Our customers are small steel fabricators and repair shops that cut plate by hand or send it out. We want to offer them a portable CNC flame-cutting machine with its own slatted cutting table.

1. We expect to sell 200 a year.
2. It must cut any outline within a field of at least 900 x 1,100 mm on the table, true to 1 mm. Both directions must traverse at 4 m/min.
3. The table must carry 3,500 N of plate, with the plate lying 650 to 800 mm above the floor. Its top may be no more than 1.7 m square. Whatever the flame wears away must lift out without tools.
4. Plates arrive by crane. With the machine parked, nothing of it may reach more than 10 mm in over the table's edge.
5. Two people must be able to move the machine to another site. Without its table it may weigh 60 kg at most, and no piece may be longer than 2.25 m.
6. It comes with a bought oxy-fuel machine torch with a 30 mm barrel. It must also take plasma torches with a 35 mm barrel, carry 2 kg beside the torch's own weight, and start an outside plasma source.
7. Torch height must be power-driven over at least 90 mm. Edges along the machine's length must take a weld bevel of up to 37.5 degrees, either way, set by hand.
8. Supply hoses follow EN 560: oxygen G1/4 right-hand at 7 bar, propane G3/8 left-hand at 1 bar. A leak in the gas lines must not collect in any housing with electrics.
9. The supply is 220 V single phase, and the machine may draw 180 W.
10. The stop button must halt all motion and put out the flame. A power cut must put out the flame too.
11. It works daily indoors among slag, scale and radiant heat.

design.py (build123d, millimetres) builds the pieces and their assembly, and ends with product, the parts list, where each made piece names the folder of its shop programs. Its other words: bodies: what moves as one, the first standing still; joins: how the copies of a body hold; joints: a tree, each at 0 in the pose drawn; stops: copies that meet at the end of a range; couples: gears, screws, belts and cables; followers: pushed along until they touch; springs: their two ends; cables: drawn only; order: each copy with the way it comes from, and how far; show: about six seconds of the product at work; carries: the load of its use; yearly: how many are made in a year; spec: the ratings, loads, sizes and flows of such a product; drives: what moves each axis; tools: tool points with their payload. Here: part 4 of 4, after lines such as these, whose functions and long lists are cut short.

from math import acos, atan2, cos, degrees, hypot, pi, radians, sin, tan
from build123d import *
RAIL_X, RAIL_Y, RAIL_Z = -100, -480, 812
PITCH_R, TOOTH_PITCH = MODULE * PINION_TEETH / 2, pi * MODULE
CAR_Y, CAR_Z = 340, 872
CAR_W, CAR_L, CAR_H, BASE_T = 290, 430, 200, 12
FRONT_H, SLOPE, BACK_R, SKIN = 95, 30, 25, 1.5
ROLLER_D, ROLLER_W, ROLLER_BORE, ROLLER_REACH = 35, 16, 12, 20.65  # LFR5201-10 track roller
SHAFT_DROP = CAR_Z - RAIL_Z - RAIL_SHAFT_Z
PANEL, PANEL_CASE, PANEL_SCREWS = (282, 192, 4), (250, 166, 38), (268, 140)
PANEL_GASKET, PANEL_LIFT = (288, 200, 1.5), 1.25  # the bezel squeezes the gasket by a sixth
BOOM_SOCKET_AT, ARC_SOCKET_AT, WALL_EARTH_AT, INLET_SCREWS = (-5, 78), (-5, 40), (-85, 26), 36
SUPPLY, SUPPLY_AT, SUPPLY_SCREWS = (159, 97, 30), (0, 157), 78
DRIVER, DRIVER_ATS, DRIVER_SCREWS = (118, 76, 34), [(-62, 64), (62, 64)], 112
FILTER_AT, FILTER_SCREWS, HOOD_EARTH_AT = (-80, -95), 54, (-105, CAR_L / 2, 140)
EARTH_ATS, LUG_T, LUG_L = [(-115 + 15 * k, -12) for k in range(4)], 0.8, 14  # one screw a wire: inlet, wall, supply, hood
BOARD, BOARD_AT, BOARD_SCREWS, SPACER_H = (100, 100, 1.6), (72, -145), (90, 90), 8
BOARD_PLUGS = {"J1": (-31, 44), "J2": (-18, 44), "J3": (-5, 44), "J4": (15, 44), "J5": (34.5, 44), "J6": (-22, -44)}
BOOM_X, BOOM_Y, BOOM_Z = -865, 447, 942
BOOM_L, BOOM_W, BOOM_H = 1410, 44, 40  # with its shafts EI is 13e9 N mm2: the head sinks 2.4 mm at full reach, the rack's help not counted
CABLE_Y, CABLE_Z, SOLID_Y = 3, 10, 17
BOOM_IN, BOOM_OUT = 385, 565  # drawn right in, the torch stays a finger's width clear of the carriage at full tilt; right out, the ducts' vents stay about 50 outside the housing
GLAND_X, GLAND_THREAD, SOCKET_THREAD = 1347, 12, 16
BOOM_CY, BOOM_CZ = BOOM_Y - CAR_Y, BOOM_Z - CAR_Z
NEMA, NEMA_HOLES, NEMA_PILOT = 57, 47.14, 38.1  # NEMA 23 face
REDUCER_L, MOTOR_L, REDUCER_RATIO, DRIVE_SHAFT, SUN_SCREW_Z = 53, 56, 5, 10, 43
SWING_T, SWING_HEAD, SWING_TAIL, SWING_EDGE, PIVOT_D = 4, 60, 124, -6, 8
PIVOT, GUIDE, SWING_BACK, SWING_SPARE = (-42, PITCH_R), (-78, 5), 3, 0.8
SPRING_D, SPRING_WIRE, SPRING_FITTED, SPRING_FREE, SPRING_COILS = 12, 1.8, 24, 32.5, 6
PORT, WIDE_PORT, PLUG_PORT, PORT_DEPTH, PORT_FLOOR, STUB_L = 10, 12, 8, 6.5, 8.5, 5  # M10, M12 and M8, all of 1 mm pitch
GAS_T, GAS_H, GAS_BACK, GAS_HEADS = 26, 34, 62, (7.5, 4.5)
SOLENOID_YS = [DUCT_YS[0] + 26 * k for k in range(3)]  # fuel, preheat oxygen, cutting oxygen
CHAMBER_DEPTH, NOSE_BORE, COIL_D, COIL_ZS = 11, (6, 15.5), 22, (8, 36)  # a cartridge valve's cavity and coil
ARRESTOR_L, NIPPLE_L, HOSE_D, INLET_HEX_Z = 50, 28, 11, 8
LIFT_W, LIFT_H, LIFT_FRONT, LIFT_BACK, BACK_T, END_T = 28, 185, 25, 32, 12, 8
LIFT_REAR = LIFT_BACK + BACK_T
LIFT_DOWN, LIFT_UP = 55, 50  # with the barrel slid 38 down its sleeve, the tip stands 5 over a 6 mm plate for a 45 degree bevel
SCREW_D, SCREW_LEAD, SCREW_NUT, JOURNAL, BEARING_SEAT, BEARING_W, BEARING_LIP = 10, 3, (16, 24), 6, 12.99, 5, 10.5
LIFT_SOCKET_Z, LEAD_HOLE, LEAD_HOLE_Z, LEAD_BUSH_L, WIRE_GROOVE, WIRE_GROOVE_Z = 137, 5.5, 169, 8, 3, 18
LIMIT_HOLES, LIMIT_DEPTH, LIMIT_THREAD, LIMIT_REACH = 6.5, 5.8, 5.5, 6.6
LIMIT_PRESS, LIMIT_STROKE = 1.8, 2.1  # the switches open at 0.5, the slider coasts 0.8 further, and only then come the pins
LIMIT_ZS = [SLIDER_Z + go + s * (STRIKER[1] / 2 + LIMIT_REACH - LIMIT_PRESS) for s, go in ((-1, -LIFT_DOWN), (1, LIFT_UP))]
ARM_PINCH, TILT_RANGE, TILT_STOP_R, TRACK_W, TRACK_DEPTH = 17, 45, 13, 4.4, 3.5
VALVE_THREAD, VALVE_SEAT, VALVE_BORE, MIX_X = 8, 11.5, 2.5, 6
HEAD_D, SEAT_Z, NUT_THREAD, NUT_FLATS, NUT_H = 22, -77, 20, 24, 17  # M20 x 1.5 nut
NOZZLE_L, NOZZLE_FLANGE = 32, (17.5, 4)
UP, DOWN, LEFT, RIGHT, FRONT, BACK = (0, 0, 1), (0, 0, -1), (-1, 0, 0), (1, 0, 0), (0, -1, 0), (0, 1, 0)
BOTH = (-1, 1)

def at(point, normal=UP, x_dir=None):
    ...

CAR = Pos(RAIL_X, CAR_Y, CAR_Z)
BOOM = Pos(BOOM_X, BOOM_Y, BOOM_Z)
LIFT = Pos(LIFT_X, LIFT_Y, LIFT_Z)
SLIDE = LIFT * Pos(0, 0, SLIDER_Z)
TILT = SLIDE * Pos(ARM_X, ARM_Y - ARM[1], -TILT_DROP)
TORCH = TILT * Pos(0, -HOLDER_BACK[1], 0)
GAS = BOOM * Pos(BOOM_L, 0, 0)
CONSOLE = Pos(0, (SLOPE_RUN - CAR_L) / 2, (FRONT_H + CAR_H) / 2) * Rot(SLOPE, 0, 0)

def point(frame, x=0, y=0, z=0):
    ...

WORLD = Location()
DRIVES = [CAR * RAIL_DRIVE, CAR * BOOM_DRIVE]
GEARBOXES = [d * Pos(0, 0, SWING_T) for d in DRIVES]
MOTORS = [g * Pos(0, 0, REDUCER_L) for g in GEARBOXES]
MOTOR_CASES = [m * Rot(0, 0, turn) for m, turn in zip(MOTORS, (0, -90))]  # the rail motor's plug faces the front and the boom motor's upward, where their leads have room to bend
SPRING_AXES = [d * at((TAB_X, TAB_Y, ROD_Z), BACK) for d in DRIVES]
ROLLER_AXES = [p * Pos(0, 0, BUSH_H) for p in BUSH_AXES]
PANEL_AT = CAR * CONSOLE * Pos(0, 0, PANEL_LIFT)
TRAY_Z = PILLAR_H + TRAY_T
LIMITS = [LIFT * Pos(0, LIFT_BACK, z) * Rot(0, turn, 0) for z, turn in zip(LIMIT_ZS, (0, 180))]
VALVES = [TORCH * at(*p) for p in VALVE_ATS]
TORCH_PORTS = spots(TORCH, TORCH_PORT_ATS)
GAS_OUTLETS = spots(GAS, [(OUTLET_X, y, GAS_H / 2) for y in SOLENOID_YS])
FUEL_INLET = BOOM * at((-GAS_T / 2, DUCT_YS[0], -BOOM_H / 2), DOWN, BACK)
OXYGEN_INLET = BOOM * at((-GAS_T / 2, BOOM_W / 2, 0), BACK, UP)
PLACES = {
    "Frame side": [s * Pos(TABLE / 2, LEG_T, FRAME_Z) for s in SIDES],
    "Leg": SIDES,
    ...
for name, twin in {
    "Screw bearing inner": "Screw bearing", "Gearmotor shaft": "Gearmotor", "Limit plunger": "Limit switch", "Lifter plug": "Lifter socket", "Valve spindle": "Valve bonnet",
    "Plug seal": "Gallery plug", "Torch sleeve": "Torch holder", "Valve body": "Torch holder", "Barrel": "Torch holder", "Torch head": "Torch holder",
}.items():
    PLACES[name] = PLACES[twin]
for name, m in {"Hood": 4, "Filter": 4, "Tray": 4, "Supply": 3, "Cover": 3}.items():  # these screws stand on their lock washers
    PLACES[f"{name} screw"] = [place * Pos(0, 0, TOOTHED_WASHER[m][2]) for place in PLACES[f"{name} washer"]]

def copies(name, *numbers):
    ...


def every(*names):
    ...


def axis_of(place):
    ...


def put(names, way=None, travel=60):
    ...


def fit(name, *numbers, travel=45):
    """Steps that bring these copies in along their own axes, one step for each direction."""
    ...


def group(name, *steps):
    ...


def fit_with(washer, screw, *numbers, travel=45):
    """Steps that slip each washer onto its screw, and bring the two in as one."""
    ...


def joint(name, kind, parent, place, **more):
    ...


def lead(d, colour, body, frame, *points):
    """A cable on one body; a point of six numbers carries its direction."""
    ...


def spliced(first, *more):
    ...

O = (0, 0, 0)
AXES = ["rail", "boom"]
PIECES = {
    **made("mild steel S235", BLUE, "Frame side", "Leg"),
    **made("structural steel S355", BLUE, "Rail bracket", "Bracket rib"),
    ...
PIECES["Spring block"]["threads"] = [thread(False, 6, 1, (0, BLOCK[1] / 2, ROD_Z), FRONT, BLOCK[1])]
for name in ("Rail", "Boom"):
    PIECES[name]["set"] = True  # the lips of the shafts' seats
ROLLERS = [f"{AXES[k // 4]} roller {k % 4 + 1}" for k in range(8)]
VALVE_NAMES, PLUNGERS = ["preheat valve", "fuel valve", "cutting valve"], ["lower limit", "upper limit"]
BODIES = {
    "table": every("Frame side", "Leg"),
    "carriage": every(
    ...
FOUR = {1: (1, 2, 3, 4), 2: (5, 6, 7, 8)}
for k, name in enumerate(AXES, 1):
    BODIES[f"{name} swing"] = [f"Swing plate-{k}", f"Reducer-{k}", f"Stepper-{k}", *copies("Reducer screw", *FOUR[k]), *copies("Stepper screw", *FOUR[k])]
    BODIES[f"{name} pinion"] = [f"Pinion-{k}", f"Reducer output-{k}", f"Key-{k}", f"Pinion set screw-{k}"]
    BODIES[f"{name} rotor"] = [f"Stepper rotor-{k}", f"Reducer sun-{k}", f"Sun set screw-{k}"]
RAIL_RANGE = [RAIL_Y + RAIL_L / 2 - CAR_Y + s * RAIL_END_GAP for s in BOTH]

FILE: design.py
JOINTS = [
    joint("rail travel", "slide", "table", CAR * at((0, 0, -SHAFT_DROP), BACK), moves="carriage", range=RAIL_RANGE),
    joint("boom travel", "slide", "carriage", CAR * at((0, BOOM_CY, BOOM_CZ), RIGHT), moves="boom", range=[-BOOM_IN, BOOM_OUT]),
    joint("torch lift", "slide", "boom", SLIDE, moves="slider", range=[-LIFT_DOWN, LIFT_UP]),
    joint("torch tilt", "hinge", "slider", TILT * at(O, BACK), moves="torch", range=[-TILT_RANGE, TILT_RANGE], holds_by=["Torch arm-1", "Tilt pin-1"]),
    joint("lift screw", "hinge", "boom", LIFT * Pos(0, 0, END_T)),
    *[joint(name, "hinge", "carriage", place * Pos(0, 0, ROLLER_W / 2)) for name, place in zip(ROLLERS, ROLLER_AXES)],
    *[joint(f"{name} swing", "hinge", "carriage", place * Pos(*PIVOT, SWING_T / 2), range=[-SWING_BACK, 0]) for name, place in zip(AXES, DRIVES)],
    *[joint(f"{name} pinion", "hinge", f"{name} swing", place) for name, place in zip(AXES, GEARBOXES)],
    *[joint(f"{name} rotor", "hinge", f"{name} swing", place) for name, place in zip(AXES, MOTORS)],
    *[joint(name, "screw", "torch", place, pitch=0.7, range=[0, 1080]) for name, place in zip(VALVE_NAMES, VALVES)],
    *[joint(name, "slide", "boom", place * Pos(0, -LIMIT_DEPTH / 2, 4), range=[-LIMIT_STROKE, 0]) for name, place in zip(PLUNGERS, LIMITS)],
]
TURN_PER_MM = degrees(1 / PITCH_R)
COUPLES = [
    {"follows": "rail pinion", "drive": "rail travel", "ratio": TURN_PER_MM, "between": ["Pinion-1", "Rail rack-1"]},
    {"follows": "boom pinion", "drive": "boom travel", "ratio": -TURN_PER_MM, "between": ["Pinion-2", "Boom rack-1"]},
    *[{"follows": f"{name} rotor", "drive": f"{name} pinion", "ratio": REDUCER_RATIO, "between": [f"Reducer sun-{k}", f"Reducer output-{k}"], "unit": True} for k, name in enumerate(AXES, 1)],
    {"follows": "lift screw", "drive": "torch lift", "ratio": -360 / SCREW_LEAD, "between": ["Lead screw-1", "Screw nut-1"], "unit": True},
    *[{"follows": name, "drive": f"{AXES[k // 4]} travel", "between": [f"Roller-{k + 1}", f"{AXES[k // 4].title()} shaft-{k % 4 // 2 + 1}"], "friction": True} for k, name in enumerate(ROLLERS)],
]
JOINS = [
    *[[f"Frame side-{k + 1}", f"Frame side-{(k + 1) % 4 + 1}", "weld"] for k in range(4)],  # MIG, along the mitres
    *[[rib, bracket, "weld"] for rib, bracket in zip(copies("Bracket rib"), copies("Rail bracket"))],
    *[[strip, side, "rests"] for strip in copies("Cross strip") for side in copies("Frame side", 1, 3)],
    *[[slat, side, "rests"] for slat in copies("Slat") for side in copies("Frame side", 2, 4)],
    *[["Work plate-1", slat, "rests"] for slat in copies("Slat")],
    *[[shaft, f"{name}-1", "crimp"] for name in ("Rail", "Boom") for shaft in copies(f"{name} shaft")],  # the seats' lips are rolled onto the shafts
    *[[dowel, "Base plate-1", "press"] for dowel in copies("Dowel")],
    *[[nut, "Left wall-1" if k < 8 else "Right wall-1", "press"] for k, nut in enumerate(copies("Clinch nut"))],
    *[[nut, "Left wall-1", "press"] for nut in copies("Inlet nut")],
    *[[nut, "Hood-1", "press"] for nut in copies("Controller nut")],
    *[[nut, "Tray-1", "press"] for nut in copies("Driver nut")],
    ["Mains switch-1", "Left wall-1", "snap"],
    ["Boom wiper-1", "Left wall-1", "glue"],
    ["Hand sign-1", "Left wall-1", "glue"],
    ["Boom wiper-2", "Right wall-1", "glue"],
    *[[copy, "Slider-1", "press"] for copy in every("Rod bush", "Screw nut")],
    ["Lead bush-1", "Lifter back-1", "press"],
    ["Screw bearing-1", "Lifter foot-1", "press"],
    ["Screw bearing inner-1", "Lead screw-1", "press"],
    *[[pin, "Torch holder-1", "press"] for pin in ("Tilt pin-1", "Stop pin-1")],
    *[[pin, "Lifter back-1", "press"] for pin in copies("Stop pin", 2, 3)],
    ["Torch holder-1", "Torch sleeve-1", "clamp"],
    ["Torch sleeve-1", "Barrel-1", "clamp"],
]


def roller_steps(*numbers):
    way = axis_of(ROLLER_AXES[numbers[0] - 1])
    pair = (1, 2) if numbers[0] == 1 else (3, 4)
    return [
        put(copies("Roller bush", *pair) + copies("Eccentric bush", *pair), way),
        *[put([f"Roller hub-{k}", f"Roller-{k}"], way) for k in numbers],
        *fit("Roller cap", *numbers), *fit("Roller screw", *numbers),
    ]


def drive_steps(k, way_in):
    up, side, two = axis_of(DRIVES[k - 1]), axis_of(SPRING_AXES[k - 1]), (2 * k - 1, 2 * k)
    name = f"{AXES[k - 1]} drive"
    return [
        group(
            name, put(f"Swing plate-{k}"), put([f"Reducer-{k}", f"Reducer output-{k}", f"Reducer sun-{k}"], up), *fit("Reducer screw", *FOUR[k]),
            put(f"Key-{k}", PLACES["Key"][k - 1].x_axis.direction, 40), put(f"Pinion-{k}", [-v for v in up]), *fit("Pinion set screw", k),
            put([f"Stepper-{k}", f"Stepper rotor-{k}"], up), *fit("Stepper screw", *FOUR[k], travel=70), *fit("Sun set screw", k),
            put(f"Mesh spring-{k}", side, 30), put(f"Spring washer-{k}", side, 30), put(f"Spring screw-{k}", side, 82),
            *[put(f"{piece}-{k}", [-v for v in side], 30) for piece in ("Spring lock nut", "Spring block")],
        ),
        {"put": [f"@{name}"], "path": way_in}, *fit_with("Swing shim", "Shoulder screw", *two, travel=20), *fit("Spring block screw", *two),
    ]


def earth_steps(*numbers):
    """Each lug lies on bare metal, under a serrated washer."""
    return [*fit("Earth lug", *numbers), *fit("Earth washer", *numbers)]


ORDER = [
    put("Frame side-1"), put("Frame side-2", RIGHT), put("Frame side-4", LEFT), put("Frame side-3", BACK),
    *[put(f"Leg-{k}", way, 120) for k, way in enumerate([(-1, -1, 0), (1, -1, 0), (1, 1, 0), (-1, 1, 0)], 1)],
    *[group(f"bracket {k}", put(f"Rail bracket-{k}"), put(f"Bracket rib-{k}", BACK)) for k in (1, 2)],
    *fit("Leg bolt"), put("@bracket 1", LEFT), put("@bracket 2", LEFT), *fit("Bracket washer"), *fit("Bracket bolt"), *fit("Leg nut", travel=15),
    put(copies("Cross strip"), UP, 80), put(copies("Slat"), UP, 80),
    group("rail", put("Rail-1"), put("Rail shaft-1", RIGHT), put("Rail shaft-2", LEFT), put("Rail rack-1", UP), *fit("Rail rack screw")),
    put("@rail", UP), *fit("Rail screw", travel=25),
    group(
        "left wall", put("Left wall-1"), *fit("Clinch nut", *range(1, 9), travel=10), *fit("Inlet nut"), put("Boom wiper-1", RIGHT), *fit("Inlet"), *fit("Inlet screw"), *fit("Mains switch"),
        *fit("Stop button"), *fit("Stop button nut"), *fit("Boom socket", 1), *fit("Arc socket"), *fit("Socket nut"), *fit("Hand sign"), *fit("Earth screw", 5), *earth_steps(5), *fit("Earth nut", 1),
    ),
    group("right wall", put("Right wall-1"), *fit("Clinch nut", *range(9, 17), travel=10), put("Boom wiper-2", LEFT)),
    group(
        "carriage", put("Base plate-1"), *fit("Dowel"), *fit("Saddle"), *fit("Saddle screw"), *roller_steps(1, 2, 3, 4), *roller_steps(5, 6, 7, 8),
        put(copies("Stop dog"), DOWN), *fit("Dog screw"), put(copies("Shaft wiper"), DOWN), *fit("Wiper screw"), put("Drive bracket-1", UP, 90), *fit("Drive bracket screw"),
        put("@left wall", LEFT), put("@right wall", RIGHT), *fit("Wall screw"),
    ),
    put("@carriage", FRONT, CAR_Y - RAIL_Y + CAR_L), *fit("Rail end"), *fit("Rail end screw"), *fit("Buffer", travel=15),
    group("gas block", put("Gas block-1"), *fit("Tube ring", 3, 4), *fit("Plug seal"), *fit("Gallery plug")),
    group("inlet block", put("Inlet block-1"), *fit("Tube ring", 1, 2), *fit("Port seal", 6), *fit("Oxygen inlet"), *fit("Wide port seal", 5), *fit("Fuel inlet"), *fit("Boom socket", 2)),
    group(
        "boom", put("Boom-1"), put("Boom shaft-1", FRONT), put("Boom shaft-2", BACK), put("Boom rack-1", DOWN), *fit("Boom rack screw"), *fit("Gland"),
        put(copies("Gas tube"), RIGHT, BOOM_L + 20), put("@gas block", RIGHT), *fit("Boom end screw", 5, 6, 7),
        *fit("Wide port seal", 1, 2, 3, 4), *fit("Solenoid valve"), *fit("Port seal", 4, 5), *fit("Flashback arrestor"), *fit("Fuel arrestor"),
    ),
    put("@boom", RIGHT, CAR_W - BOOM_X), *fit("Stop sleeve", travel=15), *fit("Stop screw", travel=20), put("@inlet block", LEFT), *fit("Boom end screw", 1, 2, 3, 4),
    *drive_steps(2, [[0, -50, 0], [0, 0, 220]]), *drive_steps(1, [[0, 0, 260]]),
    *earth_steps(1, 2, 3, 4), *fit("Earth screw", 1, 2, 3, 4), put("Mains filter-1", UP, 210), *fit_with("Filter washer", "Filter screw"), *fit("Board spacer"), put("Relay board-1", UP, 210), *fit("Board screw"), *fit("Pillar", travel=210),
    group("tray", put("Tray-1"), *fit("Driver nut"), *fit("Power supply"), *fit_with("Supply washer", "Supply screw"), *fit("Stepper driver"), *fit("Driver screw")),
    put("@tray", UP, 130), *fit_with("Tray washer", "Tray screw"),
    group("hood", put("Hood-1"), *fit("Controller nut", travel=15), *fit("Earth screw", 6), *earth_steps(6), *fit("Earth nut", 2)),
    put("@hood", UP, 210), *fit_with("Hood washer", "Hood screw"), *fit("Panel gasket"),
    put(every("Controller", "Display", "Keypad", "Function keys", "Feed knob", "Start button"), axis_of(PANEL_AT)), *fit("Controller screw"), *fit("Boom plug"),
    group(
        "slider", put("Slider-1"), put(copies("Rod bush", 1, 2), DOWN), put(copies("Rod bush", 3, 4), UP), put(["Lead screw-1", "Screw nut-1"], DOWN, 130),
        put("Bearing retainer-1", DOWN), put(["Screw bearing-1", "Screw bearing inner-1"], DOWN), put("Screw clip-1", LEFT, 15),
    ),
    group("lifter top", put("Lifter top-1"), put(["Gearmotor-1", "Gearmotor shaft-1"], UP), *fit("Gearmotor screw"), put("Coupling-1", DOWN), *fit("Coupling screw", 2)),
    group(
        "lifter back", put("Lifter back-1"), *fit("Stop pin", 2, 3), *fit("Lead bush"), *fit("Lifter socket"),
        *[put([f"Limit switch-{k}", f"Limit plunger-{k}"], FRONT) for k in (1, 2)], *fit("Limit screw"),
    ),
    group("clamp", put("Torch holder-1"), *fit("Stop pin", 1), put("Torch arm-1", BACK), *fit("Tilt pin"), *fit("Tilt screw")),

    group(
        "lifter", put("Lifter foot-1"), *fit("Lifter rod"), put("@slider", UP, 200), *fit("Retainer screw"), put("@lifter top", UP), *fit("Coupling screw", 1),
        put("@lifter back", BACK), *fit("Lifter end screw"), put("Lifter cover-1", LEFT), put("Side cover-1", RIGHT), *fit_with("Cover washer", "Cover screw"),
        put("@clamp", FRONT), *fit("Arm screw"), put("Head bracket-1", BACK), *fit("Lifter screw", travel=25),
    ),
    put("@lifter", FRONT, 70), *fit("Head bolt"), *fit("Lifter plug"), *fit("Torch sleeve"),
    group(
        "torch", put(every("Valve body", "Barrel", "Torch head", "Valve bonnet", "Valve spindle")),
        *fit("Port seal", 1, 2, 3), *fit("Hose nipple"), *fit("Fuel nipple"), put("Nozzle-1", DOWN), put("Nozzle nut-1", DOWN),
    ),
    put("@torch", UP, 140), *fit("Holder screw"), put("Work plate-1", RIGHT, 1400),
]

# Electrics
# 220 V, 1.7 A at most: inlet with T3.15A fuse -> mains switch (live) -> filter -> power supply.
# Earth: the base plate is the common bar. Inlet, left wall, power supply and hood each have a wire of their own to a screw of their own in it, on a masked seat, locked by a serrated washer.
#   The walls' bottom flanges and their seats on the base are masked too, and lie metal on metal.
# Terminals of filter, supply and switches are insulated from their cases but drawn as one solid with them; so is the supply's terminal cover.
# On the mains tags of inlet, switch and filter the wires end in fully insulated receptacles, which are not drawn.
# 24 V, 6.5 A from the supply: direct to the controller (0.5 A); through the stop button's first contact to J1 of the relay board (5.7 A with everything on).
#   The stop button's second contact goes to the controller, which waits for its start button after a stop. A stop or a power cut shuts all three gas valves.
# Rail and boom steppers, 2.8 A a phase: one DM542 each (4.2 A), fed from J2 and J3, step and direction from the controller.
# Lifter gearmotor, 0.6 A (2 A stalled, which trips its own 0.75 A resettable fuse F2): relays K1 and K2 reverse it and short it at rest;
#   J4 -> boom cable -> lifter plug -> both limit switches in series.
# Gas valves, 0.17 A each, behind F1 (T1A): relay K3 for the cutting oxygen, K5 for fuel and preheat oxygen together; J4 -> boom cable.
# Arc start of an outside plasma supply: dry contact of K4, J5 -> arc socket.
# The controller drives the five relays through J6; its leads are long enough for it to be laid beside the hood. There are no brakes, encoders or fans.
def inside(d, colour, *points):
    return lead(d, colour, "carriage", CAR, *points)


def terminal(name, way):
    """The wire entry of a terminal on the relay board."""
    return (BOARD_AT[0] + BOARD_PLUGS[name][0], BOARD_AT[1] + BOARD_PLUGS[name][1] + 4, SPACER_H + BOARD[2] + 5, 0, way, 0)


def console(x, way):
    """A terminal on the controller's upper edge."""
    return (*point(CONSOLE, x, PANEL_CASE[1] / 2, PANEL_LIFT + 5 - PANEL_CASE[2]), 0, way * cos(radians(SLOPE)), way * sin(radians(SLOPE)))


def supply(k, way):
    return (SUPPLY_AT[0] + 7 - SUPPLY[0] / 2, SUPPLY_AT[1] + 9.5 * k, TRAY_Z + 22, 0, 0, way)


def driver(k, x, way):
    return (DRIVER_ATS[k][0] + x, DRIVER_ATS[k][1] - DRIVER[1] / 2, TRAY_Z + 19, 0, way, 0)


def motor_plug(k):
    return lead(5, "black", f"{AXES[k]} swing", MOTOR_CASES[k], (-NEMA / 2 - 6, 0, MOTOR_L - 7.5, 1, 0, 0))


def earth(k):
    """The barrel of a lug on the base plate."""
    return (EARTH_ATS[k][0], EARTH_ATS[k][1] - LUG_L, 3, *FRONT)


def hose(colour, k, outlet, rise, *arch):
    """From the torch up over the loop and down to its arrestor."""
    return spliced(
        lead(HOSE_D, colour, "torch", WORLD, (*point(TORCH_PORTS[k], z=NIPPLE_L), *UP), rise),
        lead(HOSE_D, colour, "boom", WORLD, *arch, (*point(GAS_OUTLETS[outlet], z=ARRESTOR_L + NIPPLE_L), *DOWN)),
    )


def through_boom(s):
    """From the socket at the tail along the cable way, and out at the gland."""
    way = [(x, 1.6 * s, CABLE_Z, *RIGHT) for x in (11 - GAS_T, 30, GLAND_X - 60)]
    return lead(3, "black", "boom", BOOM * Pos(0, CABLE_Y, 0), *way, (GLAND_X - 12, 1.6 * s, CABLE_Z - 2.5, *RIGHT), (GLAND_X, 1.6 * s, BOOM_H / 2 - 3, *UP), (GLAND_X, 1.6 * s, BOOM_H / 2 + 22, *UP))


def coil(k, y, way):
    """A lead's place on a gas valve's coil."""
    return (GAS_T + sum(COIL_ZS) / 2, SOLENOID_YS[k] + y, COIL_D / 2 + 3, 0, 0, way)


def coil_link(k):
    """The valves' cable goes on from one coil to the next."""
    return lead(3, "black", "boom", GAS, coil(k, -2, 1), (GAS_T + sum(COIL_ZS) / 2, (SOLENOID_YS[k - 1] + SOLENOID_YS[k]) / 2, COIL_D / 2 + 13, *FRONT), coil(k - 1, 2, -1))


def lifter_wire(colour, *points):
    return lead(1.2, colour, "boom", LIFT, *points)


def in_groove(s, *zs):
    return [(0.7 * s, GROOVE_Y, z, 0, 0, 1 if zs[-1] > zs[0] else -1) for z in zs]


def out_to_motor(s):
    """Through the bush in the lifter's back, up behind the gearmotor and in a loop down onto a tag."""
    tag = LIFT_H + 68
    return [
        (s, LIFT_BACK + 5, LEAD_HOLE_Z, *BACK), (s, LIFT_REAR + 1, LEAD_HOLE_Z, *BACK), (s, LIFT_REAR + 7, LEAD_HOLE_Z + 6, *UP), (s, 30, LIFT_H + 22),
        (4 * s, 20, tag, *UP), (4 * s, 14, tag + 6, *FRONT), (4 * s, 8, tag, *DOWN),
    ]


TAG_Y, GROOVE_Y, TAG_ZS = LIFT_BACK - LIMIT_DEPTH / 2, LIFT_BACK + WIRE_GROOVE / 2, [z + s * 6 for z, s in zip(LIMIT_ZS, BOTH)]
SOCKET_Y = LIFT_REAR - 11
CABLES = [
    inside(2.5, "brown", (-118, -38, 43, *RIGHT), (-100, -38, 65, *UP), (-128, -41.5, 88, *LEFT)),
    inside(2.5, "brown", (-128, -48.5, 88, *RIGHT), (-92, -48, 60, *DOWN), (-90, -66, 20, *FRONT)),
    inside(2.5, "blue", (-118, -52, 43, *RIGHT), (-72, -42, 32), (-70, -66, 20, *FRONT)),
    inside(2.5, "green", earth(0), (-112, -42, 8), (-102, -45, 30, *UP), (-118, -45, 47, *LEFT)),
    inside(2.5, "green", earth(1), (-106, -55, 6), (-118, -68, 18), (-124, -76, 46), (-134, -84, 52), (-140.5, WALL_EARTH_AT[0], WALL_EARTH_AT[1] + LUG_L, *DOWN)),
    inside(2.5, "green", earth(2), (-86, -36, 14, *UP), (-94, -24, 60), (-112, -12, 125, *UP), (-110, 30, 146, *BACK), (-90, 140, 150), supply(-1, -1)),
    inside(
        2.5, "green", earth(3), (-70, -34, 12, *UP), (-92, -30, 72), (-120, -18, 125, *UP), (-118, 40, 156, *BACK), (-100, 130, 186), (-20, 150, 188, *RIGHT), (20, 180, 165),
        (-30, 205, 142, *LEFT), (HOOD_EARTH_AT[0] + LUG_L, CAR_L / 2 - 4.5, HOOD_EARTH_AT[2], *LEFT),
    ),
    inside(2.5, "brown", (-90, -124, 20, *FRONT), (-88, -138, 34, *UP), (-85, -110, 52), (-78, -20, 110), (-104, 35, 148, *BACK), (-84, 115, 150), supply(-3, -1)),
    inside(2.5, "blue", (-70, -124, 20, *FRONT), (-72, -138, 34, *UP), (-78, -110, 52), (-73, -20, 110), (-100, 35, 152, *BACK), (-88, 126, 154), supply(-2, -1)),
    inside(4, "grey", supply(1, 1), (-55, 182, 165, *RIGHT), (-10, 160, 172, *FRONT), (-60, 105, 180), (-88, 20, 182, *FRONT), console(-90, -1)),
    inside(2.5, "red", supply(3, 1), (-66, 150, 162, *FRONT), (-62, 20, 148), (-62, -40, 105), (-80, -100, 78), (-105, -111, 76, *LEFT)),
    inside(2.5, "red", (-105, -119, 68, *RIGHT), (-20, -115, 58), (25, -75, 40), (38, -72, 20), terminal("J1", -1)),
    inside(2.5, "black", supply(2, 1), (-55, 150, 156), (0, 30, 146, *FRONT), (27, -14, 128), (31, -50, 76), (42, -70, 30), terminal("J1", -1)),
    inside(3, "grey", (-105, -111, 68, *RIGHT), (-62, -85, 85), (-52, -20, 126), (-50, 30, 156, *BACK), (-40, 95, 170, *UP), (-30, 20, 184, *FRONT), console(-30, -1)),
    inside(4, "red", terminal("J2", 1), (54, -72, 40, *UP), (45, -40, 92), (10, -2, 124), (-20, 0, 122), driver(0, 27, 1)),
    inside(4, "red", terminal("J3", 1), (67, -72, 40, *UP), (80, -40, 95), driver(1, 27, 1)),
    spliced(inside(5, "black", driver(0, 17, -1), (-108, -69, 108), (-58, -121, 100, *RIGHT)), motor_plug(0)),  # a loop under the controller; both motor leads bend at 5 diameters or more
    spliced(inside(5, "black", driver(1, 17, -1), (70, -15, 102)), motor_plug(1)),
    inside(4, "grey", console(30, 1), (24, 20, 184, *BACK), (8, 110, 172, *DOWN), (-14, 30, 160, *FRONT), (-65, -2, 136), driver(0, -27, 1)),
    inside(4, "grey", console(36, 1), (42, 20, 184, *BACK), (55, 120, 168, *DOWN), (45, 25, 150, *FRONT), (36, 2, 135, *DOWN), driver(1, -27, 1)),
    inside(
        4, "grey", console(90, 1), (88, 20, 184, *BACK), (95, 110, 168, *DOWN), (106, 20, 150, *FRONT), (108, -20, 118), (108, -60, 85), (62, -160, 50),
        (BOARD_AT[0] + BOARD_PLUGS["J6"][0], BOARD_AT[1] + BOARD_PLUGS["J6"][1], 17, *DOWN),
    ),
    inside(5, "black", terminal("J4", 1), (87, -70, 45, *UP), (70, -20, 76), (0, -2, 80, *LEFT), (-134, *BOOM_SOCKET_AT, *LEFT)),
    inside(4, "black", terminal("J5", 1), (106, -68, 45, *UP), (80, -12, 72), (0, 4, 72, *LEFT), (-80, -5, 45), (-134, *ARC_SOCKET_AT, *LEFT)),
    spliced(  # the loop from the carriage to the boom's tail
        inside(6, "black", (-CAR_W / 2 - 28, *BOOM_SOCKET_AT, *LEFT), (-205, 20, 10), (-291, 180, -174), (-553, 300, -345, *LEFT)),
        lead(6, "black", "boom", BOOM, (-23, 73, -237), (-80, 0, -60), (-GAS_T - 28, CABLE_Y, CABLE_Z, *RIGHT)),
    ),
    spliced(through_boom(-1), lead(3, "black", "boom", LIFT, (-17, 84, LIFT_SOCKET_Z + 12, *RIGHT), (-3, 86, LIFT_SOCKET_Z + 4), (0, LIFT_REAR + 28, LIFT_SOCKET_Z, *FRONT))),
    spliced(through_boom(1), lead(3, "black", "boom", GAS, (-60, 17, 52, *BACK), (-50, 30, 34), (-15, 56, 24), (20, GAS_BACK + 4, 24, *RIGHT), (44, 60, 25), coil(2, 2, -1))),
    coil_link(2),
    coil_link(1),
    lifter_wire("red", (-0.7, SOCKET_Y, LIFT_SOCKET_Z - 1.5, *DOWN), *in_groove(-1, LIFT_SOCKET_Z - 8, TAG_ZS[0]), (-2, LIFT_BACK - 1, TAG_ZS[0] - 5), (-5, TAG_Y, TAG_ZS[0], *UP)),
    lifter_wire(
        "red", (5, TAG_Y, TAG_ZS[0], *DOWN), (2, LIFT_BACK - 1, TAG_ZS[0] - 5), *in_groove(1, TAG_ZS[0], LIFT_SOCKET_Z - 6), (2.9, GROOVE_Y, LIFT_SOCKET_Z, *UP),
        *in_groove(1, LIFT_SOCKET_Z + 6, TAG_ZS[1]), (2, LIFT_BACK - 1, TAG_ZS[1] + 4), (5, TAG_Y, TAG_ZS[1], *DOWN),
    ),
    lifter_wire("red", (-5, TAG_Y, TAG_ZS[1], *UP), (-2, LIFT_BACK - 2, LEAD_HOLE_Z - 2), *out_to_motor(1)),
    lifter_wire("black", (-0.7, SOCKET_Y, LIFT_SOCKET_Z + 1.5, *UP), *in_groove(-1, LIFT_SOCKET_Z + 8, LEAD_HOLE_Z - 4), *out_to_motor(-1)),
    hose("#b8465a", 0, 1, (538, 306, 1105), (524, 338, 1185), (531, 410, 1220), (554, 472, 1150)),  # preheat oxygen
    hose("black", 1, 0, (520, 304, 1115), (517, 334, 1205), (543, 405, 1272), (567, 450, 1185)),  # fuel gas
    hose("#a03a50", 2, 2, (531, 286, 1110), (526, 322, 1198), (538, 420, 1234), (552, 494, 1160)),  # cutting oxygen
]

product = {
    "name": "Portable CNC cutting machine",
    "yearly": 200,
    "pieces": PIECES,
    "bodies": BODIES,
    "joins": JOINS,
    "joints": JOINTS,
    "couples": COUPLES,
    "stops": [
        *[{"joint": "rail travel", "at": end, "between": [f"Stop dog-{k}", f"Buffer-{k}"]} for k, end in enumerate(RAIL_RANGE, 1)],
        *[{"joint": "torch tilt", "at": s * TILT_RANGE, "between": ["Stop pin-1", "Torch arm-1"]} for s in BOTH],
        *[{"joint": "torch lift", "at": end, "between": ["Slider-1", f"Stop pin-{k}"]} for k, end in ((2, -LIFT_DOWN), (3, LIFT_UP))],
        {"joint": "boom travel", "at": BOOM_OUT, "between": ["Stop sleeve-1", "Saddle-1"]},
        {"joint": "boom travel", "at": -BOOM_IN, "between": ["Stop sleeve-2", "Saddle-2"]},
        *[{"joint": f"{name} swing", "at": -SWING_BACK, "between": [f"Swing plate-{k}", f"Shoulder screw-{2 * k}"]} for k, name in enumerate(AXES, 1)],
    ],
    "followers": [{"joint": name, "between": [f"Limit plunger-{k}", "Slider-1"], "toward": 1} for k, name in enumerate(PLUNGERS, 1)],
    "springs": [{"copy": f"Mesh spring-{k}", "from": [f"{AXES[k - 1]} swing", list(point(place))], "to": ["carriage", list(point(place, z=SPRING_FITTED))]} for k, place in enumerate(SPRING_AXES, 1)],
    # Steppers: 0.67 N m running and 1.26 holding, x 5 x 0.9 on a 10 mm radius. Lifter: 0.12 N m on a 3 mm lead at 40%.
    "drives": [
        *[{"joint": f"{name} travel", "by": [f"Stepper-{k}", f"Stepper rotor-{k}"], "rated": 300, "peak": 560, "speed": 67} for k, name in enumerate(AXES, 1)],
        {"joint": "torch lift", "by": ["Gearmotor-1", "Gearmotor shaft-1"], "rated": 100, "peak": 250, "speed": 25},
    ],
    "tools": [{"on": "Torch holder-1", "at": list(point(TORCH, z=SEAT_Z - NOZZLE_L)), "payload_kg": 2}],
    "cables": CABLES,
    "order": ORDER,
    "carries": [{"on": copies("Slat"), "newtons": 3500}],  # a full sheet, 20 mm thick
    "show": [
        {"move": {"preheat valve": 360, "fuel valve": 360, "cutting valve": 720, "torch lift": -48}, "seconds": 0.6},
        {"move": {"boom travel": 220}, "seconds": 0.5, "steady": True},
        {"move": {"rail travel": 850}, "seconds": 1.2, "steady": True},
        {"move": {"boom travel": -330}, "seconds": 0.8, "steady": True},
        {"move": {"rail travel": 250}, "seconds": 0.9, "steady": True},
        {"move": {"rail travel": 0, "boom travel": -100}, "seconds": 0.5, "steady": True},
        {"move": {"boom travel": 0}, "seconds": 0.2, "steady": True},
        {"move": {"preheat valve": 0, "fuel valve": 0, "cutting valve": 0, "torch lift": LIFT_UP}, "seconds": 0.5},
        {"move": {"rail travel": -300, "boom travel": 540}, "seconds": 0.9},
        {"move": {"rail travel": 0, "boom travel": 0, "torch lift": 0}, "seconds": 0.9},
    ],
    "spec": {
        "grams": 140000,
        "volts": 220,
        "watts": 180,
        "mates": [["Reducer-1", "NEMA 23"], ["Oxygen inlet-1", "G1/4"], ["Fuel inlet-1", "G3/8"]],
        "flows": [
            *[  # from the inlets at the boom's tail to the outlets at its tip
                {"of": gas, "bar": bar, "in": list(point(inlet, z=-PORT_DEPTH)), "out": list(point(outlet, z=-PORT_DEPTH)), "bore": 1.3}
                for (gas, bar, inlet), outlet in zip([("propane", 1, FUEL_INLET), ("oxygen", 7, OXYGEN_INLET), ("oxygen", 7, OXYGEN_INLET)], GAS_OUTLETS)
            ],
            *[  # from each hose union on the torch to the nozzle's seat
                {"of": gas, "bar": bar, "in": list(point(inlet, z=-PORT_DEPTH)), "out": list(point(TORCH, x, 0, SEAT_Z + 20)), "open": {valve: 1080}, "shut": {valve: 0}, "bore": least}
                for (gas, bar, x, least), inlet, valve in zip([("oxygen", 7, MIX_X, 0.8), ("propane", 1, MIX_X, 1), ("oxygen", 7, 0, 1.3)], TORCH_PORTS, VALVE_NAMES)
            ],
        ],
    },
}
